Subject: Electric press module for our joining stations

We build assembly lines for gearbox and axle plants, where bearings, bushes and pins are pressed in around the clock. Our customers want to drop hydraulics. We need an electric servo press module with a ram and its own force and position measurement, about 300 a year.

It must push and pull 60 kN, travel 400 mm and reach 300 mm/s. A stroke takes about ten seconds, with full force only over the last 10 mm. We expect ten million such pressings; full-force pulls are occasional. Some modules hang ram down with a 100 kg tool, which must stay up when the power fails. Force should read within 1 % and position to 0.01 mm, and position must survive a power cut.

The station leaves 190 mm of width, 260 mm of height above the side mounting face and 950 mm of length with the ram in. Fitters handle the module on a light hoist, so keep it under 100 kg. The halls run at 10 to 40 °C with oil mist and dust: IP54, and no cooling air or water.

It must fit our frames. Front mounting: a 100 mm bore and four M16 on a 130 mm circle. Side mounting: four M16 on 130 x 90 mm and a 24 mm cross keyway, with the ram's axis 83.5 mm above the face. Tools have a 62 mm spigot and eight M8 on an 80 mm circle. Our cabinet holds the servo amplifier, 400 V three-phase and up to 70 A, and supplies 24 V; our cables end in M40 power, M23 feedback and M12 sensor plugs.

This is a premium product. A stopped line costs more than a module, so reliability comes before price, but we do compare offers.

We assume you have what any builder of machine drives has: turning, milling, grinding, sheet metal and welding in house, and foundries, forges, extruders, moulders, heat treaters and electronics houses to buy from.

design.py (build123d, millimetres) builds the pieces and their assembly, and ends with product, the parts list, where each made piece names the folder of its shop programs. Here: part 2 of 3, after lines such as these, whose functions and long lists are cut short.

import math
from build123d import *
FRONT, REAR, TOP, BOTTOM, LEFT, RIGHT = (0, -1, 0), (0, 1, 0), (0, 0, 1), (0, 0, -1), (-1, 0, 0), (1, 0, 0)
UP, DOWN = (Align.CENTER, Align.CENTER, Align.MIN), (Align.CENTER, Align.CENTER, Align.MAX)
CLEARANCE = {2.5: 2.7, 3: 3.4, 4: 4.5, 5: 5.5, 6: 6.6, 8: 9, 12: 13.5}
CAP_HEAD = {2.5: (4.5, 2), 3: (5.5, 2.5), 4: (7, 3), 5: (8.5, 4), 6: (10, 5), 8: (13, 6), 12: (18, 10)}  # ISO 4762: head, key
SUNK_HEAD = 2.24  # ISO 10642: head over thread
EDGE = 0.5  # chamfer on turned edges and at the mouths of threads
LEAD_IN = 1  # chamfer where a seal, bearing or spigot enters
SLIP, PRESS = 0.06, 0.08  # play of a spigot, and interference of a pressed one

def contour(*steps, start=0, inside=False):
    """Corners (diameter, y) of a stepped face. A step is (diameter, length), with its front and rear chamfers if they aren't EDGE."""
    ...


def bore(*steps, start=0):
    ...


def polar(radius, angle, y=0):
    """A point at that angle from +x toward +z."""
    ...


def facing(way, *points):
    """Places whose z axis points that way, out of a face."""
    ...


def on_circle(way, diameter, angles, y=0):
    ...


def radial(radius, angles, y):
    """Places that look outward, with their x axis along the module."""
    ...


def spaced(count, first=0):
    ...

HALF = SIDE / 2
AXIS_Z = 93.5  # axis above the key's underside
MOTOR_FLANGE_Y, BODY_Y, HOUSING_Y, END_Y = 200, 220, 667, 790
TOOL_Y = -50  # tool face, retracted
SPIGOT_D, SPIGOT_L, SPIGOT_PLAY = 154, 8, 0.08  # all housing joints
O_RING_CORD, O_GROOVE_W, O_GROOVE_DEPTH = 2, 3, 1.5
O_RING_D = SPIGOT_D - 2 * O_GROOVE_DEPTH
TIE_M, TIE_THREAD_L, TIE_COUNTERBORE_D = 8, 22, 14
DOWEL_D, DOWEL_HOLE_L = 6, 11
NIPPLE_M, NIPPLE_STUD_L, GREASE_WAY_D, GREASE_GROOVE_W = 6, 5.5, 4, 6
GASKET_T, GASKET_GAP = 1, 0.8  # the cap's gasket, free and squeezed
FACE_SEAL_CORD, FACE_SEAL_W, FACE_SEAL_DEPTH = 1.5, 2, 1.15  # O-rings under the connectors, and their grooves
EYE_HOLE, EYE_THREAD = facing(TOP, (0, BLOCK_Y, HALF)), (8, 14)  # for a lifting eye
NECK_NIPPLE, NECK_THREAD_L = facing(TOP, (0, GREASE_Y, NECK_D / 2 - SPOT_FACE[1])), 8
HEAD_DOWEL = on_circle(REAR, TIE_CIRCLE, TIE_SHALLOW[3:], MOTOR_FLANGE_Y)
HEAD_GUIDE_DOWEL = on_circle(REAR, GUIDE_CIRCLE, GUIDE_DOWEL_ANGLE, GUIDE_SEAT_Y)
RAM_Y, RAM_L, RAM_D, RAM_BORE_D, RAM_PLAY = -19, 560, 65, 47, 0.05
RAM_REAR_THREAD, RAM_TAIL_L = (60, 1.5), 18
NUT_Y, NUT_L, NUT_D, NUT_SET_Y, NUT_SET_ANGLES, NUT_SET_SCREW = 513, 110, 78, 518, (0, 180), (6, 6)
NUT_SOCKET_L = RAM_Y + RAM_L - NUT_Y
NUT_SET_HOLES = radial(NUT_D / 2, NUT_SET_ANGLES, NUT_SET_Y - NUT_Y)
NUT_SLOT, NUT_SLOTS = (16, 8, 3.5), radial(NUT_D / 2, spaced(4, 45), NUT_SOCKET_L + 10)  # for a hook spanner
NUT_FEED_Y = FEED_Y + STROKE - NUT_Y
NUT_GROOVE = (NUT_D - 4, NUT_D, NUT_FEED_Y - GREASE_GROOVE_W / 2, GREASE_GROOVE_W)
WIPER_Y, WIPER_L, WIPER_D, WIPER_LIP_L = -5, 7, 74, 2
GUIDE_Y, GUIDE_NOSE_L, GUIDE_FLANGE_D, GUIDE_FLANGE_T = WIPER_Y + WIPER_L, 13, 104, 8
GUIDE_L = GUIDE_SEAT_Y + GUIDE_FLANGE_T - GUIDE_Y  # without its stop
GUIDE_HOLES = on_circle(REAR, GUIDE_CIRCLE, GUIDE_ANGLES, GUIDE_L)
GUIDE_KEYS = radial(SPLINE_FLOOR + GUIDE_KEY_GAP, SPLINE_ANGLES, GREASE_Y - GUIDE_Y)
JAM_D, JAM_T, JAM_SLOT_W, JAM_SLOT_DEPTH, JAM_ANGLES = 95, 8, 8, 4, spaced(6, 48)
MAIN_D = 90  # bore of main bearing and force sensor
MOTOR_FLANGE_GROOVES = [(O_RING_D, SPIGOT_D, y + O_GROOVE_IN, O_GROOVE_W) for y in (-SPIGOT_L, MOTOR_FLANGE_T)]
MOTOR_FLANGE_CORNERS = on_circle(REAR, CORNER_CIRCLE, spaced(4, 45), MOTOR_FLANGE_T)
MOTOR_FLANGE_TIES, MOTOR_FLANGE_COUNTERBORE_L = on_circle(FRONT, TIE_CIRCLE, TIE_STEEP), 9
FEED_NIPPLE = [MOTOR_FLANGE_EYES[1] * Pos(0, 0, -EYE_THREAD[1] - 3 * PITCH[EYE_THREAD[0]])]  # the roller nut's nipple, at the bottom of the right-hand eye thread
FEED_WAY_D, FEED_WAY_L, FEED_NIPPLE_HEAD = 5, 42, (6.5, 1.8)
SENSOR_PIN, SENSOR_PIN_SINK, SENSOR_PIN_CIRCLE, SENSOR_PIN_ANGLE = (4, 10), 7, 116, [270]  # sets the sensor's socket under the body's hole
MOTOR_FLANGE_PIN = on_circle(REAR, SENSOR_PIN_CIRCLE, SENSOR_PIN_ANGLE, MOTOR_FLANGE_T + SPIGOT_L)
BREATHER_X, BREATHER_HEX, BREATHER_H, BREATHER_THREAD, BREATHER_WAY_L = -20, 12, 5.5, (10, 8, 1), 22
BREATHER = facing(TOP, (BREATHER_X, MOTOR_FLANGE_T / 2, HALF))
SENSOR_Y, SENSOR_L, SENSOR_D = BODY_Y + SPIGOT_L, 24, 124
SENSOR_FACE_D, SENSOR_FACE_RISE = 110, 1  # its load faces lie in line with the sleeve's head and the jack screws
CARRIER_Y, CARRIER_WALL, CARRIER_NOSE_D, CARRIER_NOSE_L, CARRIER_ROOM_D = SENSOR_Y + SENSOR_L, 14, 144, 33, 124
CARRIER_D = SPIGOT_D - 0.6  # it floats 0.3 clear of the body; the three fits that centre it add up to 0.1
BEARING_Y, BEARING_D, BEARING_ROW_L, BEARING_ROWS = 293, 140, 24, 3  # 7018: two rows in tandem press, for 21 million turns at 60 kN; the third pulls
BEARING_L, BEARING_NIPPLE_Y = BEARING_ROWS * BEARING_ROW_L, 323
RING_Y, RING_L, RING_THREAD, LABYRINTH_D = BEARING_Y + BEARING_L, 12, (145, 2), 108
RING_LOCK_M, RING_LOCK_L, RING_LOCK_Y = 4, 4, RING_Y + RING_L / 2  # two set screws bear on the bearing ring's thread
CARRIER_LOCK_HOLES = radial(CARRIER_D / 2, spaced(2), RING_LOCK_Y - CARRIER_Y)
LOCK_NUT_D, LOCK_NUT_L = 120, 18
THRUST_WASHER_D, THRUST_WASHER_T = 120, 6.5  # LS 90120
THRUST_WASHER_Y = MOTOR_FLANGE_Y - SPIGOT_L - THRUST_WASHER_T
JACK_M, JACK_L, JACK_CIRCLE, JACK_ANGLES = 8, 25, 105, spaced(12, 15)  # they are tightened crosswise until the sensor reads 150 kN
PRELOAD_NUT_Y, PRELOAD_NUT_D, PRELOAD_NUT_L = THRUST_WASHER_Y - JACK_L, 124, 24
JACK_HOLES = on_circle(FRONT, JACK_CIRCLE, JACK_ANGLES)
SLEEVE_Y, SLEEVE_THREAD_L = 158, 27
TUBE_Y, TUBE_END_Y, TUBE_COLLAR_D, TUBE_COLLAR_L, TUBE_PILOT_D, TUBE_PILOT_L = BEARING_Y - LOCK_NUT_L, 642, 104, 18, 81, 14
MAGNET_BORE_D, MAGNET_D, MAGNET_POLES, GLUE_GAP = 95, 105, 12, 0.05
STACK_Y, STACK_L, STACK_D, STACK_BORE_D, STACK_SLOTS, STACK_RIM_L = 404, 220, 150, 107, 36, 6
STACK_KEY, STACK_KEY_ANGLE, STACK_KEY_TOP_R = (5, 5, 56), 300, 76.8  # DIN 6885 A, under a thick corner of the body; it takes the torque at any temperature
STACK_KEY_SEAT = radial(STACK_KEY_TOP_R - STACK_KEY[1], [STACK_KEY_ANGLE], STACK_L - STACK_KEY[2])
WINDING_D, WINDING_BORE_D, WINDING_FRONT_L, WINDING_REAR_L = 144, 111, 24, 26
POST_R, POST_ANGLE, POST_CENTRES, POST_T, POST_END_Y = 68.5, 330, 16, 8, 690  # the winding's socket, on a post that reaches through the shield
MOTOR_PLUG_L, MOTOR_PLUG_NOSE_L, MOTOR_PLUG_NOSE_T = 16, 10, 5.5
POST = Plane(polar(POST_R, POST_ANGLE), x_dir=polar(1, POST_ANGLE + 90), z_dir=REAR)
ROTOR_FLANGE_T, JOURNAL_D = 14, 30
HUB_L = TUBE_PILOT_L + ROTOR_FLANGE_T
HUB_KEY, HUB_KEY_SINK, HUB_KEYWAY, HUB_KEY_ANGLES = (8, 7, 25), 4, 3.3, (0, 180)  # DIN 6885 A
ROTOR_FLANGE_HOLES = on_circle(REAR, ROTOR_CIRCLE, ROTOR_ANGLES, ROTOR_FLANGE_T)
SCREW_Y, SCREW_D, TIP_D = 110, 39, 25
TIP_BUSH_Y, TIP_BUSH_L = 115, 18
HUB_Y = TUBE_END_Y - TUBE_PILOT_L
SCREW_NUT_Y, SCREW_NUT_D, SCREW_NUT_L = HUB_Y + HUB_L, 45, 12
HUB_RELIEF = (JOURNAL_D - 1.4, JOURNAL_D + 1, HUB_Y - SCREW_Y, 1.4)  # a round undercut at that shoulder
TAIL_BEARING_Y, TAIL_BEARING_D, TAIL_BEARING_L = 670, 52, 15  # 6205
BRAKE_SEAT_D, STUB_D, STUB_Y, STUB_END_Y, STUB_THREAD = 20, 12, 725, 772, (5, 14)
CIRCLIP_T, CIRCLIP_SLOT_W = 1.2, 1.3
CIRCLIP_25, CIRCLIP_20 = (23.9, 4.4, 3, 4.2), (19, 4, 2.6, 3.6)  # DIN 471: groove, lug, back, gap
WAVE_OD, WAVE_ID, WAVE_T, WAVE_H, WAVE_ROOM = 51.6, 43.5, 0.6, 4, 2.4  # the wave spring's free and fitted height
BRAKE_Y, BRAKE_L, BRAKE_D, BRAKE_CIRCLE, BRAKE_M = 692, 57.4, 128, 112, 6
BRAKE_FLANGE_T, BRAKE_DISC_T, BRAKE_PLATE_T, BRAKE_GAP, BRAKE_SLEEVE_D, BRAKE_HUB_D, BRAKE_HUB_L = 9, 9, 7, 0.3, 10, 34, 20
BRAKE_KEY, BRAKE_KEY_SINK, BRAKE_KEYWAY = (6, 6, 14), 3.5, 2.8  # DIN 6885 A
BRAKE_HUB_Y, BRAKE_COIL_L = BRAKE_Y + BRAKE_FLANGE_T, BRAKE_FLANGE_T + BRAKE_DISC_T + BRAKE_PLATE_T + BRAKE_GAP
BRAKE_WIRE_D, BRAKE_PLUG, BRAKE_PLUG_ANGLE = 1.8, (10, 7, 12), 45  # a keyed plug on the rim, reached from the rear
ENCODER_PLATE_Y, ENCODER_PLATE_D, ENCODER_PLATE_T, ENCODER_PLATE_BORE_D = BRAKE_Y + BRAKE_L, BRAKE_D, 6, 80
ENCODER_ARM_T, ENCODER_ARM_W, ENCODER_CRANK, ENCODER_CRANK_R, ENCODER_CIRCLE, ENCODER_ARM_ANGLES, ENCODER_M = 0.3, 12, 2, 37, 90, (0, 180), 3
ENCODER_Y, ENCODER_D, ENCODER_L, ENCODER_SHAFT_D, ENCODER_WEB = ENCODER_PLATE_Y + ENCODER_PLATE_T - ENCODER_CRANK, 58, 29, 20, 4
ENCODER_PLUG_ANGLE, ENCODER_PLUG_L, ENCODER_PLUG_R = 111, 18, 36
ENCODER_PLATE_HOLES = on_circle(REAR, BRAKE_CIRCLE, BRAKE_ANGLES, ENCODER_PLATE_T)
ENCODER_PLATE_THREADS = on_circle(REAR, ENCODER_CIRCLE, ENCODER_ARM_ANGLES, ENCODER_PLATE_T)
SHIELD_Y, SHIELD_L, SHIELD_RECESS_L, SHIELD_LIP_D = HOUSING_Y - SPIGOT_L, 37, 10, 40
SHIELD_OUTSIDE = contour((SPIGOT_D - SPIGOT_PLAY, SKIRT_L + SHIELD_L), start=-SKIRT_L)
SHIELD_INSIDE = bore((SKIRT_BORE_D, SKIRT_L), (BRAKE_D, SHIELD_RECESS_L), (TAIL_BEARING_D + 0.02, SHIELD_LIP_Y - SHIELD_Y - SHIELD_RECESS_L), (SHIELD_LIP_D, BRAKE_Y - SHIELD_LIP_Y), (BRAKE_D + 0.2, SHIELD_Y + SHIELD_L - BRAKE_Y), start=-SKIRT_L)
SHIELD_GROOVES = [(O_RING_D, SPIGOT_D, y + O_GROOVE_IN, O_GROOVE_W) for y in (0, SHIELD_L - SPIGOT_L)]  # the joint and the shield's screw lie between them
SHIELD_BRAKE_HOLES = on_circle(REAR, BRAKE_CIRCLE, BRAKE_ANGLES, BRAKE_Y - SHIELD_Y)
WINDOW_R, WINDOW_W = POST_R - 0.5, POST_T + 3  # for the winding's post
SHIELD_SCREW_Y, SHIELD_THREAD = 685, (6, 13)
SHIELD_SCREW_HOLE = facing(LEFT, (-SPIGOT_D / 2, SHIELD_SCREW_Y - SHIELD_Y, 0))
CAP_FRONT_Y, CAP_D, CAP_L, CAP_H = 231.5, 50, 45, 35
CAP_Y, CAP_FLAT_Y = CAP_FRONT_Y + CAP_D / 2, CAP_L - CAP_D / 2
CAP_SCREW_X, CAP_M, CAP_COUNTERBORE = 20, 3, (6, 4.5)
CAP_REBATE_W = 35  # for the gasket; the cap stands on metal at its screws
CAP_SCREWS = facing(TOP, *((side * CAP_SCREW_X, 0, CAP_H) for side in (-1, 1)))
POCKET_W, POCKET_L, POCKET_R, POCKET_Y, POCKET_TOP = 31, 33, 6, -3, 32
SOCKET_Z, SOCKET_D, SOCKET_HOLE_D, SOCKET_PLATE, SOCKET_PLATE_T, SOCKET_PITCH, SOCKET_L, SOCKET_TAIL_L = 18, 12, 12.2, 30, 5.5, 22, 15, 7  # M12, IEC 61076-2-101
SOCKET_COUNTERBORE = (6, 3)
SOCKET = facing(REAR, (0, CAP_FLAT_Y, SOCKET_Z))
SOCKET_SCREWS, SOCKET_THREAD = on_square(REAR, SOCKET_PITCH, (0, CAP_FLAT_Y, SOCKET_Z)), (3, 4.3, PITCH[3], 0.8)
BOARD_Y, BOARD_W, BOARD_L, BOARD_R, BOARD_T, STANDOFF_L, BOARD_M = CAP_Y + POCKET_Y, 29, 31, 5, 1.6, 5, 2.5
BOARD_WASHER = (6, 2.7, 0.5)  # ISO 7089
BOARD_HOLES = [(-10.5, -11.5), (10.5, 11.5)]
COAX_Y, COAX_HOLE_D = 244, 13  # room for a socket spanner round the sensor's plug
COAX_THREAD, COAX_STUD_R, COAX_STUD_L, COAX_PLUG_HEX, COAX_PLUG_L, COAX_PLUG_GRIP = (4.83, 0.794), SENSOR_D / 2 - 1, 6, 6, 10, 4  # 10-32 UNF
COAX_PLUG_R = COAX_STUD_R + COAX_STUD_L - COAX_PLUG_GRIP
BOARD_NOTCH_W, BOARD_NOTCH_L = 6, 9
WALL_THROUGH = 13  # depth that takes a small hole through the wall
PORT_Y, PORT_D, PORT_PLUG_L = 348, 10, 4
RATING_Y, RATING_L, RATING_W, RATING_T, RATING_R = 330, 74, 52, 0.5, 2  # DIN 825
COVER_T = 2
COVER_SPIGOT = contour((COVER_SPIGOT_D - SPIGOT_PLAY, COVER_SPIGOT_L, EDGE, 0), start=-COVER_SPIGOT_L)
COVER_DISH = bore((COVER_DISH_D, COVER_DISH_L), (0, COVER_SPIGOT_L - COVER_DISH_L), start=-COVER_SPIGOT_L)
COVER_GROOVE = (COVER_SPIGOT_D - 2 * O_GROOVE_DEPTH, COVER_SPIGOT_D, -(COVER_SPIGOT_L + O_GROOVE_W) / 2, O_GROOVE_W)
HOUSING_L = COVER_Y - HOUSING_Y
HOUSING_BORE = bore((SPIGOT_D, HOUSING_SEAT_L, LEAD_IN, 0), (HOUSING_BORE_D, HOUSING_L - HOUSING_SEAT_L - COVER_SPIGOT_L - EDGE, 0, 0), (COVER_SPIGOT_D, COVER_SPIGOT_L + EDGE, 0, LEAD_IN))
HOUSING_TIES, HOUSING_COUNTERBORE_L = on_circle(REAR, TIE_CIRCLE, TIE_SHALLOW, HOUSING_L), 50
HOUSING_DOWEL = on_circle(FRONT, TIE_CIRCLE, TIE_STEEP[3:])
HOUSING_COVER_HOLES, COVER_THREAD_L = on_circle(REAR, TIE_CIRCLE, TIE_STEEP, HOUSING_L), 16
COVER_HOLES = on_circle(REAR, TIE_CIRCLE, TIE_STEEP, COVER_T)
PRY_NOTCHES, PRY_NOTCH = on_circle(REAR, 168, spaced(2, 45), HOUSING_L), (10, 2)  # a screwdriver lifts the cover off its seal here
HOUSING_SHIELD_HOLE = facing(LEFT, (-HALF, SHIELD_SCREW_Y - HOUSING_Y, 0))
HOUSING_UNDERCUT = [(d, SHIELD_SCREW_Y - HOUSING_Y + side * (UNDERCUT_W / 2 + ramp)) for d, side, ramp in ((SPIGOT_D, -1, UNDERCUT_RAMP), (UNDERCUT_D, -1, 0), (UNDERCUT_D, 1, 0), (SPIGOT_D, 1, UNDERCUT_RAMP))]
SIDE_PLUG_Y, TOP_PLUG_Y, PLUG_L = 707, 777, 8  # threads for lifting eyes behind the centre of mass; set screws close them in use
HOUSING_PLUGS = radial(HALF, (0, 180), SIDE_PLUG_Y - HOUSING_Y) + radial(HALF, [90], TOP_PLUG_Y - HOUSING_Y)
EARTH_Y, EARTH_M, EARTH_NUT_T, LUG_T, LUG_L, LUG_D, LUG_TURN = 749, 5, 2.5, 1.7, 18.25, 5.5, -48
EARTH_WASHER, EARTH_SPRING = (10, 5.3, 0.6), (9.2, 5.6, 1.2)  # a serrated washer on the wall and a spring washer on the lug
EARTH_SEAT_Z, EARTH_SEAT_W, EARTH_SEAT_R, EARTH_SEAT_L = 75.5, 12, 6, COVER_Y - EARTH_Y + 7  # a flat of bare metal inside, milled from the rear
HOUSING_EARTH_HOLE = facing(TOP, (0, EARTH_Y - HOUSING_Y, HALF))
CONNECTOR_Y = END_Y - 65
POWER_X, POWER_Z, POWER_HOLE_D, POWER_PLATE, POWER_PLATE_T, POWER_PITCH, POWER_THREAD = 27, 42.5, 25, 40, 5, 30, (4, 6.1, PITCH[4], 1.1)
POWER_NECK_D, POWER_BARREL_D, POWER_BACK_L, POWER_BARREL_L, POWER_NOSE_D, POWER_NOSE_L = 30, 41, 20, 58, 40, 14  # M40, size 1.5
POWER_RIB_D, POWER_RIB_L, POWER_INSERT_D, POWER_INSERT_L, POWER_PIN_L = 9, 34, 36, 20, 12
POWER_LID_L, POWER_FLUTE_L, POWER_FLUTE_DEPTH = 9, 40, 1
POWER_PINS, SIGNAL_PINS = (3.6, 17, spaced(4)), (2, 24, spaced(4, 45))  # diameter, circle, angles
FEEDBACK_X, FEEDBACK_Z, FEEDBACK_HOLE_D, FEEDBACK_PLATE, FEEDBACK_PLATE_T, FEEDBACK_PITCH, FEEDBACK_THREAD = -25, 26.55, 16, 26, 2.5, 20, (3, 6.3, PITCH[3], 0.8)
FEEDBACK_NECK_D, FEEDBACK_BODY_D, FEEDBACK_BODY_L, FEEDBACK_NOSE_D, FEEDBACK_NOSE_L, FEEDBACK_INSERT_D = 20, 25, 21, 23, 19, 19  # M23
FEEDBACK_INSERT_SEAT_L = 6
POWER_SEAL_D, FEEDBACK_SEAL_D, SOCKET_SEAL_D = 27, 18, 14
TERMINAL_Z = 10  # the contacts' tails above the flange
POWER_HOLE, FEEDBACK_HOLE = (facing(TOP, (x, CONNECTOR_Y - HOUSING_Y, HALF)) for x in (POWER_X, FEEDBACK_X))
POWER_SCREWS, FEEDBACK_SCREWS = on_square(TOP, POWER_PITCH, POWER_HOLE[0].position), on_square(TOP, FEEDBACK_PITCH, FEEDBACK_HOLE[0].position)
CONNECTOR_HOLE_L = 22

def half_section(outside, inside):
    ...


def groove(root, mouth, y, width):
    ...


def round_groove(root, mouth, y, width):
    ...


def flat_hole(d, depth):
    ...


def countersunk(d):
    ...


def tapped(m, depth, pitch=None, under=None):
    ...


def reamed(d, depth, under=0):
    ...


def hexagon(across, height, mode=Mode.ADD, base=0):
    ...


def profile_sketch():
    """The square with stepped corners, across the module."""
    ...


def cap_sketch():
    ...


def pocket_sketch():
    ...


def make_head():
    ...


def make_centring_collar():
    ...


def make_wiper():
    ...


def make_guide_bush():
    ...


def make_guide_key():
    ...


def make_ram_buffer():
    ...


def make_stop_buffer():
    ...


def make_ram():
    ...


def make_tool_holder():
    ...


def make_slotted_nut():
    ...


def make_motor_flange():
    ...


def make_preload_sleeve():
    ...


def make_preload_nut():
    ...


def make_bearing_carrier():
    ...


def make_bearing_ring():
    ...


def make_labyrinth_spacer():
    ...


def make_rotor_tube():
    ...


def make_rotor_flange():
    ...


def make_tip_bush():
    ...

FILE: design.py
def make_rear_housing():
    with BuildPart() as housing:
        extrude(profile_sketch(), -HOUSING_L)
        revolve(half_section(HOUSING_BORE, [(0, 0), (0, HOUSING_L)]), Axis.Y, mode=Mode.SUBTRACT)
        revolve(half_section(HOUSING_UNDERCUT, [(0, 0), (0, HOUSING_L)]), Axis.Y, mode=Mode.SUBTRACT)
        with Locations(*HOUSING_TIES):
            flat_hole(CLEARANCE[TIE_M], HOUSING_L)
            flat_hole(TIE_COUNTERBORE_D, HOUSING_COUNTERBORE_L)
        with Locations(*HOUSING_DOWEL):
            reamed(DOWEL_D, DOWEL_HOLE_L)
        with Locations(*HOUSING_COVER_HOLES):
            tapped(TIE_M, COVER_THREAD_L)
        with Locations(*HOUSING_PLUGS):
            tapped(EYE_THREAD[0], WALL_THROUGH)
        with Locations(*PRY_NOTCHES):
            flat_hole(*PRY_NOTCH)
        with BuildSketch(Plane.XZ.offset(-HOUSING_L)):
            with Locations((0, EARTH_SEAT_Z - EARTH_SEAT_R)):
                SlotCenterToCenter(EARTH_SEAT_W, 2 * EARTH_SEAT_R)
        extrude(amount=EARTH_SEAT_L, mode=Mode.SUBTRACT)
        with Locations(*HOUSING_SHIELD_HOLE):
            flat_hole(CLEARANCE[SHIELD_THREAD[0]], WALL_THROUGH)
            countersunk(SUNK_HEAD * SHIELD_THREAD[0])
        with Locations(*HOUSING_EARTH_HOLE):
            tapped(EARTH_M, WALL_THROUGH)
            countersunk(SUNK_HEAD * EARTH_M)
        for place, d, screws, thread in ((POWER_HOLE, POWER_HOLE_D, POWER_SCREWS, POWER_THREAD), (FEEDBACK_HOLE, FEEDBACK_HOLE_D, FEEDBACK_SCREWS, FEEDBACK_THREAD)):
            with Locations(*place):
                flat_hole(d, CONNECTOR_HOLE_L)
            with Locations(*screws):
                tapped(*thread)
    return housing.part


def make_bearing_shield():
    with BuildPart() as shield:
        revolve(half_section(SHIELD_OUTSIDE, SHIELD_INSIDE), Axis.Y)
        for size in SHIELD_GROOVES:
            groove(*size)
        with Locations(*SHIELD_BRAKE_HOLES):
            tapped(BRAKE_M, BRAKE_Y - SHIELD_Y - SHIELD_RECESS_L)
        with BuildSketch(POST.shift_origin(polar(WINDOW_R, POST_ANGLE))):
            SlotCenterToCenter(POST_CENTRES, WINDOW_W)
        extrude(amount=SHIELD_L, mode=Mode.SUBTRACT)
        with Locations(*SHIELD_SCREW_HOLE):
            tapped(*SHIELD_THREAD)
    return shield.part


def make_encoder_plate():
    with BuildPart() as plate:
        with BuildSketch(Plane.XZ):
            Circle(ENCODER_PLATE_D / 2)
            Circle(ENCODER_PLATE_BORE_D / 2, mode=Mode.SUBTRACT)
        extrude(amount=-ENCODER_PLATE_T)
        with Locations(*ENCODER_PLATE_HOLES):
            flat_hole(CLEARANCE[BRAKE_M], ENCODER_PLATE_T)
        with Locations(*ENCODER_PLATE_THREADS):
            tapped(ENCODER_M, ENCODER_PLATE_T)
    return plate.part


def make_rear_cover():
    with BuildPart() as cover:
        extrude(profile_sketch(), -COVER_T)
        revolve(half_section(COVER_SPIGOT, COVER_DISH), Axis.Y)
        groove(*COVER_GROOVE)
        with Locations(*COVER_HOLES):
            flat_hole(CLEARANCE[TIE_M], COVER_T)
    return cover.part


def make_rating_plate():
    with BuildPart() as plate:
        with BuildSketch():
            RectangleRounded(RATING_L, RATING_W, RATING_R)
        extrude(amount=RATING_T)
    return plate.part


# Made pieces: charge amplifier

def make_amplifier_cap():
    with BuildPart() as cap:
        extrude(cap_sketch(), CAP_H)
        Box(CAP_REBATE_W, CAP_D, GASKET_GAP, align=UP, mode=Mode.SUBTRACT)
        chamfer(cap.edges().group_by(Axis.Z)[-1], EDGE)
        extrude(pocket_sketch(), POCKET_TOP, mode=Mode.SUBTRACT)
        with Locations(*CAP_SCREWS):
            flat_hole(CLEARANCE[CAP_M], CAP_H)
            flat_hole(*CAP_COUNTERBORE)
        with Locations(*SOCKET):
            flat_hole(SOCKET_HOLE_D, SOCKET_TAIL_L)
        with Locations(*SOCKET_SCREWS):
            tapped(*SOCKET_THREAD)
    return cap.part


def make_cap_gasket():
    with BuildPart() as gasket:
        extrude(cap_sketch(), GASKET_T)
        extrude(pocket_sketch(), GASKET_T, mode=Mode.SUBTRACT)
        Box(CAP_REBATE_W - 0.4, CAP_D, GASKET_T, align=UP, mode=Mode.INTERSECT)
    return gasket.part


def make_amplifier_board():
    with BuildPart() as board:
        with BuildSketch():
            RectangleRounded(BOARD_W, BOARD_L, BOARD_R)
            with Locations((0, -BOARD_L / 2)):  # the sensor's lead comes up here
                SlotOverall(2 * BOARD_NOTCH_L, BOARD_NOTCH_W, rotation=90, mode=Mode.SUBTRACT)
            with Locations(*BOARD_HOLES):
                Circle(CLEARANCE[BOARD_M] / 2, mode=Mode.SUBTRACT)
        extrude(amount=BOARD_T)
    return board.part


# Bought units on the axis

def make_roller_screw():
    stations = [(TIP_D - SLIP, TIP_BUSH_Y + TIP_BUSH_L), (SCREW_D, HUB_Y), (JOURNAL_D - 0.02, SCREW_NUT_Y), (JOURNAL_D, TAIL_BEARING_Y), (TIP_D + 0.01, BRAKE_HUB_Y), (BRAKE_SEAT_D - 0.02, STUB_Y), (STUB_D - 0.02, STUB_END_Y)]
    starts = [SCREW_Y] + [y for _, y in stations]
    with BuildPart() as screw:
        revolve(half_section(contour(*((d, y - start) for (d, y), start in zip(stations, starts))), [(0, 0), (0, STUB_END_Y - SCREW_Y)]), Axis.Y)
        for root, y in ((CIRCLIP_25[0], TIP_BUSH_Y - CIRCLIP_SLOT_W), (CIRCLIP_25[0], TAIL_BEARING_Y + TAIL_BEARING_L), (CIRCLIP_20[0], BRAKE_HUB_Y + BRAKE_HUB_L)):
            groove(root, JOURNAL_D, y - SCREW_Y, CIRCLIP_SLOT_W)
        round_groove(*HUB_RELIEF)
        for seats, (width, height, length) in ((HUB_KEY_SEATS, HUB_KEY), (BRAKE_KEY_SEAT, BRAKE_KEY)):
            with BuildSketch(*seats):
                SlotOverall(length, width)
            extrude(amount=height, mode=Mode.SUBTRACT)
        with Locations(*facing(REAR, (0, STUB_END_Y - SCREW_Y, 0))):
            tapped(*STUB_THREAD)
    return screw.part


HUB_KEY_SEATS = radial(JOURNAL_D / 2 - HUB_KEY_SINK, HUB_KEY_ANGLES, HUB_Y + HUB_L / 2 - SCREW_Y)
BRAKE_KEY_SEAT = radial(BRAKE_SEAT_D / 2 - BRAKE_KEY_SINK, [270], BRAKE_HUB_Y + BRAKE_HUB_L / 2 - SCREW_Y)


def make_roller_nut():
    socket = bore((RAM_D, NUT_SOCKET_L - RAM_TAIL_L + 1), (RAM_REAR_THREAD[0], RAM_TAIL_L - 1), (SCREW_D + 0.2, NUT_L - NUT_SOCKET_L - 2), (SCREW_D + 20, 2))
    with BuildPart() as nut:
        revolve(half_section(contour((NUT_D, NUT_L)), socket), Axis.Y)
        groove(*NUT_GROOVE)
        with Locations(*radial(NUT_D / 2, spaced(2, 90), NUT_FEED_Y)):  # grease holes, to the rollers
            flat_hole(GREASE_WAY_D, NUT_D / 2)
        with Locations(*NUT_SLOTS):
            Box(*NUT_SLOT, align=DOWN, mode=Mode.SUBTRACT)
        with Locations(*NUT_SET_HOLES):
            flat_hole(NUT_SET_SCREW[0], WALL_THROUGH)
    return nut.part


BALL_D, BALL_CIRCLE, BALL_COUNT, BALL_ROWS = 12, 115, 24, [(k + 0.5) * BEARING_ROW_L for k in range(BEARING_ROWS)]
TAIL_BALL_D, TAIL_BALL_CIRCLE, TAIL_BALL_COUNT, TAIL_SHOULDERS = 8, 39, 9, (34.4, 42)


def make_main_bearing_inner_ring():  # the set's three inner rings as one, and its outer rings likewise
    with BuildPart() as ring:
        revolve(half_section(contour((BALL_CIRCLE - 3, BEARING_L)), bore((MAIN_D, BEARING_L, LEAD_IN, LEAD_IN))), Axis.Y)
        with Locations(*(polar(BALL_CIRCLE / 2, angle, y) for y in BALL_ROWS for angle in spaced(BALL_COUNT, 7.5))):
            Sphere(BALL_D / 2)
    return ring.part


def make_main_bearing_outer_ring():
    with BuildPart() as ring:
        revolve(half_section(contour((BEARING_D, BEARING_L, LEAD_IN, LEAD_IN)), bore((BALL_CIRCLE + 1, BEARING_L))), Axis.Y)
        with Locations(*facing(REAR, *((0, y, 0) for y in BALL_ROWS))):
            Torus(BALL_CIRCLE / 2, BALL_D / 2 + 0.05, mode=Mode.SUBTRACT)
        groove(BEARING_D - 2, BEARING_D + 1, BEARING_ROW_L - GREASE_GROOVE_W / 2, GREASE_GROOVE_W)
        with Locations(*radial(BEARING_D / 2, spaced(4), BEARING_ROW_L)):
            flat_hole(3, WALL_THROUGH)
    return ring.part


def make_tail_bearing_inner_ring():
    with BuildPart() as ring:
        revolve(half_section(contour((TAIL_SHOULDERS[0], TAIL_BEARING_L)), bore((TIP_D, TAIL_BEARING_L))), Axis.Y)
        with Locations(*(polar(TAIL_BALL_CIRCLE / 2, angle, TAIL_BEARING_L / 2) for angle in spaced(TAIL_BALL_COUNT, 10))):
            Sphere(TAIL_BALL_D / 2)
    return ring.part


def make_tail_bearing_outer_ring():
    with BuildPart() as ring:
        revolve(half_section(contour((TAIL_BEARING_D, TAIL_BEARING_L)), bore((TAIL_SHOULDERS[1], TAIL_BEARING_L))), Axis.Y)
        with Locations(*facing(REAR, (0, TAIL_BEARING_L / 2, 0))):
            Torus(TAIL_BALL_CIRCLE / 2, TAIL_BALL_D / 2 + 0.03, mode=Mode.SUBTRACT)
    return ring.part


def lock_nut(m, d, length, slot_w, slot_depth, screw_m):
    with BuildPart() as nut:
        revolve(half_section(contour((d, length, 1.5, 1.5)), bore((m, length))), Axis.Y)
        with Locations(*radial(d / 2, spaced(4, 45), length / 2)):
            Box(length, slot_w, slot_depth, align=DOWN, mode=Mode.SUBTRACT)
        with Locations(*radial(d / 2, spaced(2), 0.4 * length)):  # its locking screws, which press pads on the thread
            flat_hole(screw_m, 1)
            hexagon(screw_m / 2, screw_m / 2, Mode.SUBTRACT, -1 - screw_m / 2)
    return nut.part


def make_main_lock_nut():
    with BuildPart() as nut:
        add(lock_nut(MAIN_D, LOCK_NUT_D, LOCK_NUT_L, 10, 4, 8))
        revolve(half_section([(LOCK_NUT_D, LOCK_NUT_L - 6), (LOCK_NUT_D, LOCK_NUT_L)], [(LOCK_NUT_D - 1, LOCK_NUT_L - 6), (108, LOCK_NUT_L)]), Axis.Y, mode=Mode.SUBTRACT)  # the face bears on an inner ring only
    return nut.part


def make_screw_lock_nut():
    return lock_nut(JOURNAL_D, SCREW_NUT_D, SCREW_NUT_L, 5, 2, 4)

def make_thrust_washer():
    with BuildPart() as washer:
        revolve(half_section(contour((THRUST_WASHER_D, THRUST_WASHER_T)), bore((MAIN_D + 0.2, THRUST_WASHER_T))), Axis.Y)
    return washer.part


def make_force_sensor():
    with BuildPart() as sensor:
        face = (SENSOR_FACE_D, SENSOR_FACE_RISE)
        revolve(half_section(contour(face, (SENSOR_D, SENSOR_L - 2 * SENSOR_FACE_RISE), face), bore((MAIN_D + 0.1, SENSOR_L))), Axis.Y)
        with Locations(*radial(COAX_STUD_R, [90], COAX_Y - SENSOR_Y)):  # coaxial socket
            Cylinder(COAX_THREAD[0] / 2, COAX_STUD_L, align=UP)
        with Locations(*on_circle(FRONT, SENSOR_PIN_CIRCLE, SENSOR_PIN_ANGLE)):
            flat_hole(SENSOR_PIN[0] + 0.1, SENSOR_PIN[1] - SENSOR_PIN_SINK + 1)
    return sensor.part


def make_sensor_plug():
    with BuildPart() as plug:
        hexagon(COAX_PLUG_HEX, COAX_PLUG_L - 3)
        Cylinder(1.5, COAX_PLUG_L, align=UP)  # crimped on the lead
        Cylinder(COAX_THREAD[0] / 2, COAX_PLUG_GRIP, align=UP, mode=Mode.SUBTRACT)
    return plug.part


def make_stator_stack():
    with BuildPart() as stack:
        outside = contour((STACK_D, STACK_L, LEAD_IN, 0), (SPIGOT_D - 0.2, STACK_RIM_L))
        revolve(half_section(outside, bore((STACK_BORE_D, STACK_L, 0, 0), (WINDING_D + 2, STACK_RIM_L))), Axis.Y)
        with Locations(*radial(STACK_BORE_D / 2, spaced(STACK_SLOTS), STACK_L / 2)):  # slot mouths
            Box(STACK_L, 2, 3, mode=Mode.SUBTRACT)
        with BuildSketch(*STACK_KEY_SEAT):
            SlotOverall(STACK_KEY[2], STACK_KEY[0])
        extrude(amount=STACK_KEY[1], mode=Mode.SUBTRACT)
    return stack.part


def make_stator_windings():
    with BuildPart() as windings:
        for start, length, chamfers in ((-WINDING_FRONT_L, WINDING_FRONT_L, (3, 0)), (STACK_L, WINDING_REAR_L, (0, 2))):
            revolve(half_section(contour((WINDING_D, length, *chamfers), start=start), bore((WINDING_BORE_D, length, *chamfers), start=start)), Axis.Y)
        with BuildSketch(POST.offset(POST_END_Y - STACK_Y)):
            SlotCenterToCenter(POST_CENTRES, POST_T)
        extrude(amount=STACK_Y + STACK_L + WINDING_REAR_L / 2 - POST_END_Y)
        chamfer(windings.edges().group_by(Axis.Y)[-1], EDGE)
        with Locations(POST.offset(POST_END_Y - STACK_Y)):
            add(plug_nose(), mode=Mode.SUBTRACT)
    return windings.part


def plug_nose():
    with BuildPart() as nose:
        with BuildSketch():  # square at one end, so that it goes in one way round
            SlotCenterToCenter(POST_CENTRES, MOTOR_PLUG_NOSE_T)
            Rectangle(POST_CENTRES / 2 + 1.5, MOTOR_PLUG_NOSE_T, align=(Align.MIN, Align.CENTER))
        extrude(amount=-MOTOR_PLUG_NOSE_L)
        with Locations(*((0, side * (MOTOR_PLUG_NOSE_T / 2 - 0.6), 2 - MOTOR_PLUG_NOSE_L) for side in (-1, 1))):  # latching ribs
            Cylinder(1, 6, rotation=(0, 90, 0))
    return nose.part


def make_motor_plug():
    with BuildPart() as plug:
        with BuildSketch():
            SlotCenterToCenter(POST_CENTRES, POST_T)
        extrude(amount=MOTOR_PLUG_L)
        add(plug_nose())
        with BuildSketch():  # the shroud round the contacts
            SlotCenterToCenter(POST_CENTRES, MOTOR_PLUG_NOSE_T - 1.6)
        extrude(amount=-MOTOR_PLUG_NOSE_L, mode=Mode.SUBTRACT)
    return plug.part


def make_magnet_ring():
    with BuildPart() as ring:
        revolve(half_section(contour((MAGNET_D, STACK_L)), bore((MAGNET_BORE_D, STACK_L))), Axis.Y)
        with Locations(*radial(MAGNET_D / 2, spaced(MAGNET_POLES), STACK_L / 2)):  # between the poles
            Box(STACK_L, 2, 3, mode=Mode.SUBTRACT)
    return ring.part


def make_brake_body():
    with BuildPart() as body:
        with Locations((0, 0, BRAKE_L)):
            Cylinder(BRAKE_D / 2, BRAKE_L - BRAKE_COIL_L, align=DOWN)
        chamfer(body.edges().group_by(Axis.Z)[-1], 0.01 * BRAKE_D)
        Cylinder(BRAKE_D / 2, BRAKE_FLANGE_T, align=UP)
        with Locations((0, 0, BRAKE_L)):
            flat_hole(0.72 * BRAKE_CIRCLE, 0.8)
            flat_hole(BRAKE_HUB_D + 1, BRAKE_L)
        with PolarLocations(BRAKE_CIRCLE / 2, 3, 90):  # spacer sleeves round the screws
            Cylinder(BRAKE_SLEEVE_D / 2, BRAKE_COIL_L + 1, align=UP)
            Cylinder(3.2, BRAKE_L, align=UP, mode=Mode.SUBTRACT)
        with Locations((0, 1 - BRAKE_D / 2, BRAKE_L - 2)):
            Box(*BRAKE_PLUG, align=(Align.CENTER, Align.MAX, Align.MAX))
    return body.part


def make_brake_armature():
    with BuildPart() as plate:
        with BuildSketch(Plane.XY.offset(BRAKE_COIL_L - BRAKE_PLATE_T)):
            Circle(BRAKE_D / 2 - 0.5)
            Circle(BRAKE_HUB_D / 2 + 0.5, mode=Mode.SUBTRACT)
            with PolarLocations(BRAKE_CIRCLE / 2, 3, 90):
                Circle(BRAKE_SLEEVE_D / 2 + 0.2, mode=Mode.SUBTRACT)
        extrude(amount=BRAKE_PLATE_T)
    return plate.part


def make_brake_disc():
    with BuildPart() as disc:
        with Locations((0, 0, BRAKE_FLANGE_T)):
            with Locations((0, 0, BRAKE_GAP / 2)):  # released
                Cylinder((BRAKE_CIRCLE - BRAKE_SLEEVE_D) / 2 - 1, BRAKE_DISC_T, align=UP)
            Cylinder(BRAKE_HUB_D / 2, BRAKE_HUB_L, align=UP)
            Cylinder(BRAKE_SEAT_D / 2, BRAKE_HUB_L, align=UP, mode=Mode.SUBTRACT)
            Box(BRAKE_KEY[0], BRAKE_SEAT_D / 2 + BRAKE_KEYWAY, BRAKE_HUB_L, align=(Align.CENTER, Align.MIN, Align.MIN), mode=Mode.SUBTRACT)
    return disc.part


def make_encoder_case():
    with BuildPart() as case:
        revolve(half_section(contour((ENCODER_D - 10, 3, 0, 0), (ENCODER_D, ENCODER_L - 3, LEAD_IN, LEAD_IN)), bore((ENCODER_SHAFT_D + 0.2, ENCODER_L, 0, 0))), Axis.Y)
        with BuildSketch():  # spring arms
            root, tip, foot = ENCODER_D / 2 - 8, ENCODER_CIRCLE / 2 + 5, ENCODER_CRANK + ENCODER_ARM_T
            Polygon((root, 0), (ENCODER_CRANK_R, 0), (ENCODER_CRANK_R, ENCODER_CRANK), (tip, ENCODER_CRANK), (tip, foot),
                    (ENCODER_CRANK_R - ENCODER_ARM_T, foot), (ENCODER_CRANK_R - ENCODER_ARM_T, ENCODER_ARM_T), (root, ENCODER_ARM_T), align=None)
            mirror(about=Plane.YZ)
        extrude(amount=ENCODER_ARM_W / 2, both=True)
        with Locations(*on_circle(FRONT, ENCODER_CIRCLE, ENCODER_ARM_ANGLES, ENCODER_CRANK)):
            flat_hole(CLEARANCE[ENCODER_M], ENCODER_ARM_T)
        with Locations(*radial(ENCODER_PLUG_R, [ENCODER_PLUG_ANGLE], ENCODER_PLUG_L)):  # keyed plug
            Box(9, 12, ENCODER_PLUG_R - ENCODER_D / 2 + 2, align=DOWN)
    return case.part


def make_encoder_shaft():
    socket_l = STUB_END_Y - ENCODER_Y - 1
    inside = bore((STUB_D, socket_l), (CLEARANCE[STUB_THREAD[0]], ENCODER_WEB, 0, 0), (STUB_D, ENCODER_L - 1 - socket_l - ENCODER_WEB), start=1)
    with BuildPart() as shaft:
        revolve(half_section(contour((ENCODER_SHAFT_D, ENCODER_L - 1), start=1), inside), Axis.Y)
    return shaft.part


# Bought connectors; the angled ones stand on z = 0 with their mouths toward -y

def face_groove(bore_d):
    extrude(Face(Wire.make_circle(bore_d / 2 + FACE_SEAL_W), [Wire.make_circle(bore_d / 2)]), FACE_SEAL_DEPTH, dir=TOP, mode=Mode.SUBTRACT)


def connector_foot(plate, thickness, pitch, m, neck_d, hole_d, axis_z, seal_d):
    with BuildPart() as foot:
        with BuildSketch():
            RectangleRounded(plate, plate, (plate - pitch) / 2)
            with GridLocations(pitch, pitch, 2, 2):
                Circle(CLEARANCE[m] / 2, mode=Mode.SUBTRACT)
        extrude(amount=thickness)
        Cylinder(neck_d / 2, axis_z, align=UP)
        Cylinder(hole_d / 2, TERMINAL_Z, align=UP, mode=Mode.SUBTRACT)
        face_groove(seal_d)
    return foot.part


def make_power_connector_shell():
    with BuildPart() as shell:
        add(connector_foot(POWER_PLATE, POWER_PLATE_T, POWER_PITCH, POWER_THREAD[0], POWER_NECK_D, POWER_HOLE_D, POWER_Z, POWER_SEAL_D))
        with Locations(*facing(FRONT, (0, POWER_BACK_L, POWER_Z))):
            Cylinder(POWER_BARREL_D / 2, POWER_BACK_L + POWER_BARREL_L, align=UP)
            with PolarLocations(POWER_BARREL_D / 2 - 1, 4, 45):  # bosses of the back lid's screws
                Cylinder(POWER_RIB_D / 2, POWER_RIB_L, align=UP)
                Cylinder(POWER_RIB_D / 4, 2, align=UP, mode=Mode.SUBTRACT)
            with PolarLocations(POWER_BARREL_D / 2 - POWER_FLUTE_DEPTH, 4, 45), Locations((0, 0, POWER_RIB_L)):  # flutes ahead of the bosses
                Box(POWER_RIB_D, POWER_RIB_D, POWER_FLUTE_L, align=(Align.MIN, Align.CENTER, Align.MIN), mode=Mode.SUBTRACT)
        with BuildSketch(*facing(FRONT, (0, POWER_BACK_L - POWER_LID_L, POWER_Z))):  # the lid's seam
            Circle(POWER_BARREL_D / 2 + POWER_RIB_D / 2)
            Circle(POWER_BARREL_D / 2 - 0.5, mode=Mode.SUBTRACT)
            with PolarLocations(POWER_BARREL_D / 2 - 1, 4, 45):
                Circle(POWER_RIB_D / 2 - 0.5, mode=Mode.SUBTRACT)
            with Locations((0, -POWER_BARREL_D / 2)):
                Rectangle(POWER_NECK_D, POWER_RIB_D, mode=Mode.SUBTRACT)
        extrude(amount=-0.4, mode=Mode.SUBTRACT)
        with Locations((0, POWER_BACK_L - POWER_LID_L, POWER_Z)):  # flat top of the barrel
            Box(13, POWER_BACK_L + POWER_BARREL_L - POWER_LID_L, POWER_BARREL_D / 2 + 0.5, align=(Align.CENTER, Align.MAX, Align.MIN))
        with Locations(*facing(FRONT, (0, -POWER_BARREL_L, POWER_Z))):
            flat_hole(POWER_INSERT_D, POWER_INSERT_L - POWER_NOSE_L + 1)
    return shell.part


def threaded_nose(d, length, bore_d):
    with BuildPart() as nose:
        revolve(half_section(contour((d, length, LEAD_IN, 0), start=-length), bore((bore_d, length, EDGE, 0), start=-length)), Axis.Y)
        groove(d - 2, d + 1, -0.35 * length, 0.15 * length)
    return nose.part


def make_power_connector_nose():
    return threaded_nose(POWER_NOSE_D, POWER_NOSE_L, POWER_INSERT_D)


def make_power_connector_insert():
    with BuildPart() as insert:
        revolve(half_section(contour((POWER_INSERT_D, POWER_INSERT_L, 0, 0)), bore((POWER_INSERT_D - 3, POWER_PIN_L + 2, 0, 0), (0, POWER_INSERT_L - POWER_PIN_L - 2))), Axis.Y)
        for d, circle, angles in (POWER_PINS, SIGNAL_PINS):
            with Locations(*on_circle(FRONT, circle, angles, POWER_PIN_L + 2)):
                flat_hole(d, 4)
    return insert.part


def contact_pin(d):
    with BuildPart() as pin:
        Cylinder(d / 2, POWER_PIN_L + 4, align=DOWN)
        fillet(pin.edges().group_by(Axis.Z)[-1], 0.4 * d)
    return pin.part


def make_power_contact():
    return contact_pin(POWER_PINS[0])


def make_signal_contact():
    return contact_pin(SIGNAL_PINS[0])


def make_feedback_connector_shell():
    with BuildPart() as shell:
        with BuildSketch(Plane.XY.offset(FEEDBACK_Z - FEEDBACK_BODY_D / 2)):
            Circle(FEEDBACK_BODY_D / 2)
        extrude(amount=FEEDBACK_BODY_D + 2)
        fillet(shell.edges().group_by(Axis.Z)[-1], 2)
        with BuildSketch(Plane.XZ):
            with Locations((0, FEEDBACK_Z)):
                RectangleRounded(FEEDBACK_BODY_D - 1, FEEDBACK_BODY_D - 1, 8)
        extrude(amount=FEEDBACK_BODY_L)
        top = FEEDBACK_Z + FEEDBACK_BODY_D / 2 + 2
        with BuildSketch(Plane.YZ):  # ridge that falls toward the nose
            Polygon((0, top), (-FEEDBACK_BODY_L, top - 2), (-FEEDBACK_BODY_L, FEEDBACK_Z), (0, FEEDBACK_Z), align=None)
        extrude(amount=4, both=True)
        with Locations((0, FEEDBACK_BODY_D / 2 - 4.5, top)):  # the lid's screw
            Cylinder(3, 1.6)
            hexagon(2, 1.5, Mode.SUBTRACT, -0.7)
        add(connector_foot(FEEDBACK_PLATE, FEEDBACK_PLATE_T, FEEDBACK_PITCH, FEEDBACK_THREAD[0], FEEDBACK_NECK_D, FEEDBACK_HOLE_D, FEEDBACK_Z, FEEDBACK_SEAL_D))
        with Locations(*facing(FRONT, (0, -FEEDBACK_BODY_L, FEEDBACK_Z))):
            flat_hole(FEEDBACK_INSERT_D, FEEDBACK_INSERT_SEAT_L)
    return shell.part


def make_feedback_connector_nose():
    return threaded_nose(FEEDBACK_NOSE_D, FEEDBACK_NOSE_L, FEEDBACK_INSERT_D)


def make_feedback_connector_insert():
    with BuildPart() as insert:
        with Locations(*facing(FRONT, (0, 0, 0))):
            Cylinder(FEEDBACK_INSERT_D / 2, FEEDBACK_INSERT_SEAT_L, align=DOWN)
            Cylinder(FEEDBACK_INSERT_D / 2, FEEDBACK_NOSE_L / 2, align=UP)
            with PolarLocations(6, 9):
                Cylinder(0.5, FEEDBACK_NOSE_L - 3, align=UP)
            with PolarLocations(2.2, 3):
                Cylinder(0.5, FEEDBACK_NOSE_L - 3, align=UP)
    return insert.part


def make_force_connector():
    with BuildPart() as socket:
        with BuildSketch():
            RectangleRounded(SOCKET_PLATE, SOCKET_PLATE, 3)
            with GridLocations(SOCKET_PITCH, SOCKET_PITCH, 2, 2):
                Circle(CLEARANCE[SOCKET_THREAD[0]] / 2, mode=Mode.SUBTRACT)
        extrude(amount=SOCKET_PLATE_T)
        with Locations((0, 0, SOCKET_PLATE_T)), GridLocations(SOCKET_PITCH, SOCKET_PITCH, 2, 2):
            flat_hole(*SOCKET_COUNTERBORE)
        face_groove(SOCKET_SEAL_D)
        Cylinder(SOCKET_D / 2, SOCKET_TAIL_L, align=DOWN)
        Cylinder(SOCKET_D / 2 - 0.6, SOCKET_L, align=UP)  # the thread's relief
        with Locations((0, 0, SOCKET_L)):
            Cylinder(SOCKET_D / 2, SOCKET_L - SOCKET_PLATE_T - 2.5, align=DOWN)
            flat_hole(SOCKET_D - 2.5, 8)
        with Locations((0, 0, SOCKET_L - 2)), PolarLocations(2.75, 8):
            Cylinder(0.4, 7, align=DOWN)
    return socket.part


# Standard parts

def cap_screw(m, length, head_h=None):
    """ISO 4762, or DIN 7984 with its low head."""
    (head_d, key), head_h = CAP_HEAD[m], head_h or m
    with BuildPart() as screw:
        Cylinder(head_d / 2, head_h, align=UP)
        Cylinder(m / 2, length, align=DOWN)
        chamfer(screw.edges().group_by(Axis.Z)[-1], 0.08 * m)
        chamfer(screw.edges().group_by(Axis.Z)[0], min(0.12 * m, 0.6))
        hexagon(key, 0.55 * head_h, Mode.SUBTRACT, 0.45 * head_h)
    return screw.part


def countersunk_screw(m, length):
    """ISO 10642."""
    with BuildPart() as screw:
        Cone(m / 2, SUNK_HEAD * m / 2, (SUNK_HEAD - 1) * m / 2, align=DOWN)
        Cylinder(m / 2, length, align=DOWN)
        chamfer(screw.edges().group_by(Axis.Z)[0], 0.1 * m)
        hexagon(CAP_HEAD[m][1] - 1, 0.45 * m, Mode.SUBTRACT, -0.45 * m)
    return screw.part


def set_screw(m, length):
    """ISO 4026."""
    with BuildPart() as screw:
        Cylinder(m / 2, length, align=DOWN)
        chamfer(screw.edges().group_by(Axis.Z)[0], min(0.12 * m, 0.6))
        hexagon(m / 2, 0.39 * length, Mode.SUBTRACT, -0.39 * length)
    return screw.part


def dowel(d, length):
    """ISO 2338."""
    with BuildPart() as pin:
        Cylinder(d / 2, length, align=UP)
        chamfer(pin.edges().filter_by(GeomType.CIRCLE), 0.1 * d)
    return pin.part


def parallel_key(width, height, length):
    """DIN 6885 A."""
    with BuildPart() as key:
        with BuildSketch():
            SlotOverall(length, width)
        extrude(amount=height)
        chamfer(key.edges().group_by(Axis.Z)[0] + key.edges().group_by(Axis.Z)[-1], 0.3)
    return key.part


def circlip(groove_d, lug, back, gap):
    """DIN 471, sprung into its groove."""
    inner, across = groove_d / 2, gap / 2 + 2
    with BuildPart() as ring:
        with BuildSketch() as flat:
            with Locations((0, 0.2 * back)):
                Circle(inner + 0.8 * back)
            with Locations((-across, -0.6 * inner), (across, -0.6 * inner)):
                Rectangle(4, inner + lug, align=(Align.CENTER, Align.MAX))
            Circle(inner + lug, mode=Mode.INTERSECT)
            Circle(inner, mode=Mode.SUBTRACT)
            Rectangle(gap, inner + 2 * lug, align=(Align.CENTER, Align.MAX), mode=Mode.SUBTRACT)
            fillet(flat.vertices(), 0.15 * back)
            with Locations(*((side * across, -math.sqrt((inner + lug - 2) ** 2 - across**2)) for side in (-1, 1))):
                Circle(1, mode=Mode.SUBTRACT)
        extrude(amount=CIRCLIP_T)
    return ring.part


def make_wave_spring():
    def wave(d):
        return Edge.make_spline([polar(d / 2, a, (WAVE_H - WAVE_T) / 2 * (1 + math.cos(math.radians(3 * a)))) for a in spaced(36)], periodic=True)

    with BuildPart() as spring:
        extrude(Face.make_surface_from_curves(wave(WAVE_ID), wave(WAVE_OD)), WAVE_T, dir=REAR)
    return spring.part


def o_ring(bore_d, cord):
    with BuildPart() as ring:
        Torus((bore_d + cord) / 2, cord / 2)
    return ring.part


def make_grease_nipple():
    """DIN 71412 A."""
    with BuildPart() as nipple:
        Cylinder(NIPPLE_M / 2, NIPPLE_STUD_L, align=DOWN)
        chamfer(nipple.edges().group_by(Axis.Z)[0], 0.6)
        with BuildSketch():
            RegularPolygon(3.5, 6, major_radius=False, rotation=30)
        extrude(amount=3)
        with BuildSketch(Plane.XZ):
            Polygon((0, 3), (3, 3), (2.45, 4.4), (2.45, 5.8), (3.25, 6.8), (3.25, 7.9), (1.6, 10.5), (0, 10.5), align=None)
        revolve(axis=Axis.Z)
        with Locations((0, 0, 10.5)):
            flat_hole(2, 0.5)
            with Locations((0, 0, -0.9)):  # the ball that closes it
                Sphere(0.9)
        with Locations((0, 0, 3)):
            flat_hole(2.5, NIPPLE_STUD_L + 3)
    return nipple.part


def make_breather():
    with BuildPart() as breather:
        Cylinder(0.59 * BREATHER_HEX, BREATHER_H, align=UP)
        chamfer(breather.edges().group_by(Axis.Z)[-1], 1.2)
        hexagon(BREATHER_HEX, BREATHER_H, Mode.INTERSECT)
        Cylinder(BREATHER_THREAD[0] / 2, 6, align=DOWN)
        with Locations((0, 0, BREATHER_H)):  # the sintered disc lies sunk in the hexagon
            flat_hole(9, 0.5)
        with Locations((0, 0, 3)):
            flat_hole(6, 9)
    return breather.part


def make_port_plug():
    """DIN 443, closed side out and flush."""
    with BuildPart() as plug:
        Cylinder(PORT_D / 2 + 0.045, PORT_PLUG_L, align=DOWN)
        fillet(plug.edges().group_by(Axis.Z)[-1], 0.8)
        chamfer(plug.edges().group_by(Axis.Z)[0], 0.3)
        with Locations((0, 0, -0.8)):
            flat_hole(PORT_D - 1.6, PORT_PLUG_L)
    return plug.part


def make_feed_nipple():
    """DIN 3405 D, driven in."""
    head_d, head_h = FEED_NIPPLE_HEAD
    with BuildPart() as nipple:
        Cylinder(head_d / 2, head_h, align=UP)
        Cylinder(FEED_WAY_D / 2 + 0.03, NIPPLE_STUD_L, align=DOWN)
        with Locations((0, 0, head_h)):
            countersunk(head_d - 1.5)
            flat_hole(2, head_h + NIPPLE_STUD_L)
        with Locations((0, 0, -EDGE)):  # the ball that closes it
            Sphere(1.2)
    return nipple.part


def make_standoff():
    with BuildPart() as standoff:
        hexagon(5, STANDOFF_L)
        Cylinder(BOARD_M / 2, 6, align=DOWN)
        with Locations((0, 0, STANDOFF_L)):
            flat_hole(BOARD_M, 3.5)
    return standoff.part


def make_earth_nut():
    """ISO 4035."""
    with BuildPart() as nut:
        Cylinder(4.6, EARTH_NUT_T, align=UP)
        chamfer(nut.edges().filter_by(GeomType.CIRCLE), 0.6)
        hexagon(8, EARTH_NUT_T, Mode.INTERSECT)
        Hole(EARTH_M / 2)
    return nut.part


def washer(d, bore_d, thickness):
    with BuildPart() as ring:
        Cylinder(d / 2, thickness, align=UP)
        Hole(bore_d / 2)
    return ring.part


def make_earth_washer():
    """DIN 6798 A, pressed flat."""
    with BuildPart() as ring:
        add(washer(*EARTH_WASHER))
        with PolarLocations(EARTH_WASHER[0] / 2, 11):
            Box(2.6, 0.4, EARTH_WASHER[2], align=UP, mode=Mode.SUBTRACT)
    return ring.part


def make_earth_spring_washer():
    """DIN 127 B, pressed flat."""
    d, _, thickness = EARTH_SPRING
    with BuildPart() as ring:
        add(washer(*EARTH_SPRING))
        with Locations(Location((d / 2, 0, thickness / 2), (30, 0, 0))):
            Box(d / 2, 0.3, 4 * thickness, mode=Mode.SUBTRACT)
    return ring.part


def make_earth_lug():
    with BuildPart() as lug:
        with BuildSketch():
            Circle(4.75)
            Rectangle(LUG_L - 7, LUG_D - 1, align=(Align.MIN, Align.CENTER))
            Circle(2.65, mode=Mode.SUBTRACT)
        extrude(amount=LUG_T)
        with Locations(*facing(RIGHT, (LUG_L, 0, LUG_D / 2))):
            Cylinder(LUG_D / 2, 10, align=DOWN)
            flat_hole(3.8, 8)
    return lug.part


def at(y, x=0, z=0):
    """From a piece's own origin to its station in the module."""
    return Pos(x, y, AXIS_Z + z)


def rearward(y):
    """The same for a standard part, whose axis is z."""
    return at(y) * Rot(-90, 0, 0)


def face_seal(bore_d):
    return Pos(0, 0, FACE_SEAL_DEPTH / 2) * o_ring(bore_d, FACE_SEAL_CORD)


def sunk(places, depth):
    return [place * Pos(0, 0, -depth) for place in places]


if __name__ == "__main__":
    jack, spigot_ring, circlip_25, nipple = set_screw(JACK_M, JACK_L), o_ring(O_RING_D, O_RING_CORD), circlip(*CIRCLIP_25), make_grease_nipple()
    guide_key, hub_key, dowel_20, standoff, earth_nut = make_guide_key(), parallel_key(*HUB_KEY), dowel(DOWEL_D, 20), make_standoff(), make_earth_nut()
    m12x40, m8x30, m8x90, m8x16_low = cap_screw(12, 40), cap_screw(8, 30), cap_screw(8, 90), cap_screw(8, 16, 5)
    m6x20, m6x25, m6x75, m4x10 = cap_screw(6, 20), cap_screw(6, 25), cap_screw(6, 75), cap_screw(4, 10)
    m3x5, m3x6, m3x8, m3x35, m2_5x5 = cap_screw(3, 5), cap_screw(3, 6), cap_screw(3, 8), cap_screw(3, 35), cap_screw(2.5, 5)
    board_washer, ring_lock = washer(*BOARD_WASHER), set_screw(RING_LOCK_M, RING_LOCK_L)
    set_m6, service_plug, power_contact, signal_contact = set_screw(*NUT_SET_SCREW), set_screw(EYE_THREAD[0], PLUG_L), make_power_contact(), make_signal_contact()
    o_ring_stations = [station + size[2] + O_GROOVE_W / 2 for station, sizes in ((MOTOR_FLANGE_Y, MOTOR_FLANGE_GROOVES), (SHIELD_Y, SHIELD_GROOVES)) for size in sizes]
    cap, board = at(CAP_Y, z=HALF), at(BOARD_Y, z=HALF + STANDOFF_L)
    brake = rearward(BRAKE_Y) * Rot(0, 0, 90 - BRAKE_PLUG_ANGLE)
    power = at(CONNECTOR_Y, POWER_X, HALF)
    power_insert = power * Pos(0, 1 - POWER_BARREL_L - POWER_NOSE_L, POWER_Z)
    feedback = at(CONNECTOR_Y, FEEDBACK_X, HALF)  # swivelled forward, to keep its plug within the station's width
    earth_z = EARTH_SEAT_Z - EARTH_WASHER[2] - EARTH_NUT_T
    lug = at(EARTH_Y, z=earth_z) * Rot(0, 0, LUG_TURN) * Rot(180, 0, 0)

    assembly = Compound(children=[
        at(0) * make_head(),  # Head-1
        at(0) * make_centring_collar(),  # Centring collar-1
        at(WIPER_Y) * make_wiper(),  # Wiper-1
        at(GUIDE_Y) * make_guide_bush(),  # Guide bush-1
        *[at(GUIDE_Y) * place * guide_key for place in GUIDE_KEYS],  # Guide key
        *[at(GUIDE_Y) * place * m6x20 for place in GUIDE_HOLES],  # Guide screw
        at(0) * sunk(HEAD_GUIDE_DOWEL, DOWEL_HOLE_L - 1)[0] * dowel_20,  # Dowel-1
        at(GUIDE_Y + GUIDE_L) * make_stop_buffer(),  # Stop buffer-1
        at(0) * NECK_NIPPLE[0] * nipple,  # Grease nipple-1
        at(RAM_Y) * make_ram(),  # Ram-1
        at(RAM_Y) * make_ram_buffer(),  # Ram buffer-1
        at(RAM_Y - JAM_T) * make_slotted_nut(),  # Slotted nut-1
        at(TOOL_Y) * make_tool_holder(),  # Tool holder-1
        at(NUT_Y) * make_roller_nut(),  # Roller nut-1
        *[at(NUT_Y) * place * set_m6 for place in sunk(NUT_SET_HOLES, (NUT_D - RAM_D + RAM_PLAY) / 2 - NUT_SET_SCREW[1])],  # Nut set screw
        at(MOTOR_FLANGE_Y) * make_motor_flange(),  # Motor flange-1
        *[at(MOTOR_FLANGE_Y) * place * m12x40 for place in MOTOR_FLANGE_CORNERS],  # Head screw
        *[at(MOTOR_FLANGE_Y) * place * m8x30 for place in sunk(MOTOR_FLANGE_TIES, MOTOR_FLANGE_COUNTERBORE_L)],  # Body screw
        at(0) * sunk(HEAD_DOWEL, DOWEL_HOLE_L - 1)[0] * dowel(DOWEL_D, 40),  # Long dowel-1
        at(MOTOR_FLANGE_Y) * BREATHER[0] * make_breather(),  # Breather-1
        at(MOTOR_FLANGE_Y) * FEED_NIPPLE[0] * make_feed_nipple(),  # Feed nipple-1
        at(MOTOR_FLANGE_Y) * sunk(MOTOR_FLANGE_PIN, SENSOR_PIN_SINK)[0] * dowel(*SENSOR_PIN),  # Sensor pin-1
        *[rearward(y) * spigot_ring for y in o_ring_stations],  # O-ring
        at(SENSOR_Y) * make_force_sensor(),  # Force sensor-1
        at(COAX_Y, z=COAX_PLUG_R) * make_sensor_plug(),  # Sensor plug-1
        at(SLEEVE_Y) * make_preload_sleeve(),  # Preload sleeve-1
        at(THRUST_WASHER_Y) * make_thrust_washer(),  # Thrust washer-1
        at(PRELOAD_NUT_Y) * make_preload_nut(),  # Preload nut-1
        *[at(PRELOAD_NUT_Y) * place * jack for place in JACK_HOLES],  # Jack screw
        at(CARRIER_Y) * make_bearing_carrier(),  # Bearing carrier-1
        at(BEARING_Y) * make_main_bearing_outer_ring(),  # Main bearing outer ring-1
        at(BEARING_Y) * make_main_bearing_inner_ring(),  # Main bearing inner ring-1
        at(BEARING_Y - LOCK_NUT_L) * make_main_lock_nut(),  # Main lock nut-1
        at(RING_Y) * make_bearing_ring(),  # Bearing ring-1
        *[at(CARRIER_Y) * place * ring_lock for place in sunk(CARRIER_LOCK_HOLES, (CARRIER_D - RING_THREAD[0]) / 2 - RING_LOCK_L)],  # Ring lock screw
        at(RING_Y) * make_labyrinth_spacer(),  # Labyrinth spacer-1
        at(TUBE_Y) * make_rotor_tube(),  # Rotor tube-1
        at(STACK_Y) * make_magnet_ring(),  # Magnet ring-1
        at(TUBE_END_Y) * make_rotor_flange(),  # Rotor flange-1
        *[at(TUBE_END_Y) * place * m6x25 for place in ROTOR_FLANGE_HOLES],  # Rotor screw
        at(SCREW_Y) * make_roller_screw(),  # Roller screw-1
        *[at(SCREW_Y) * place * hub_key for place in HUB_KEY_SEATS],  # Hub key
        at(SCREW_NUT_Y) * make_screw_lock_nut(),  # Screw lock nut-1
        at(TIP_BUSH_Y) * make_tip_bush(),  # Tip bush-1
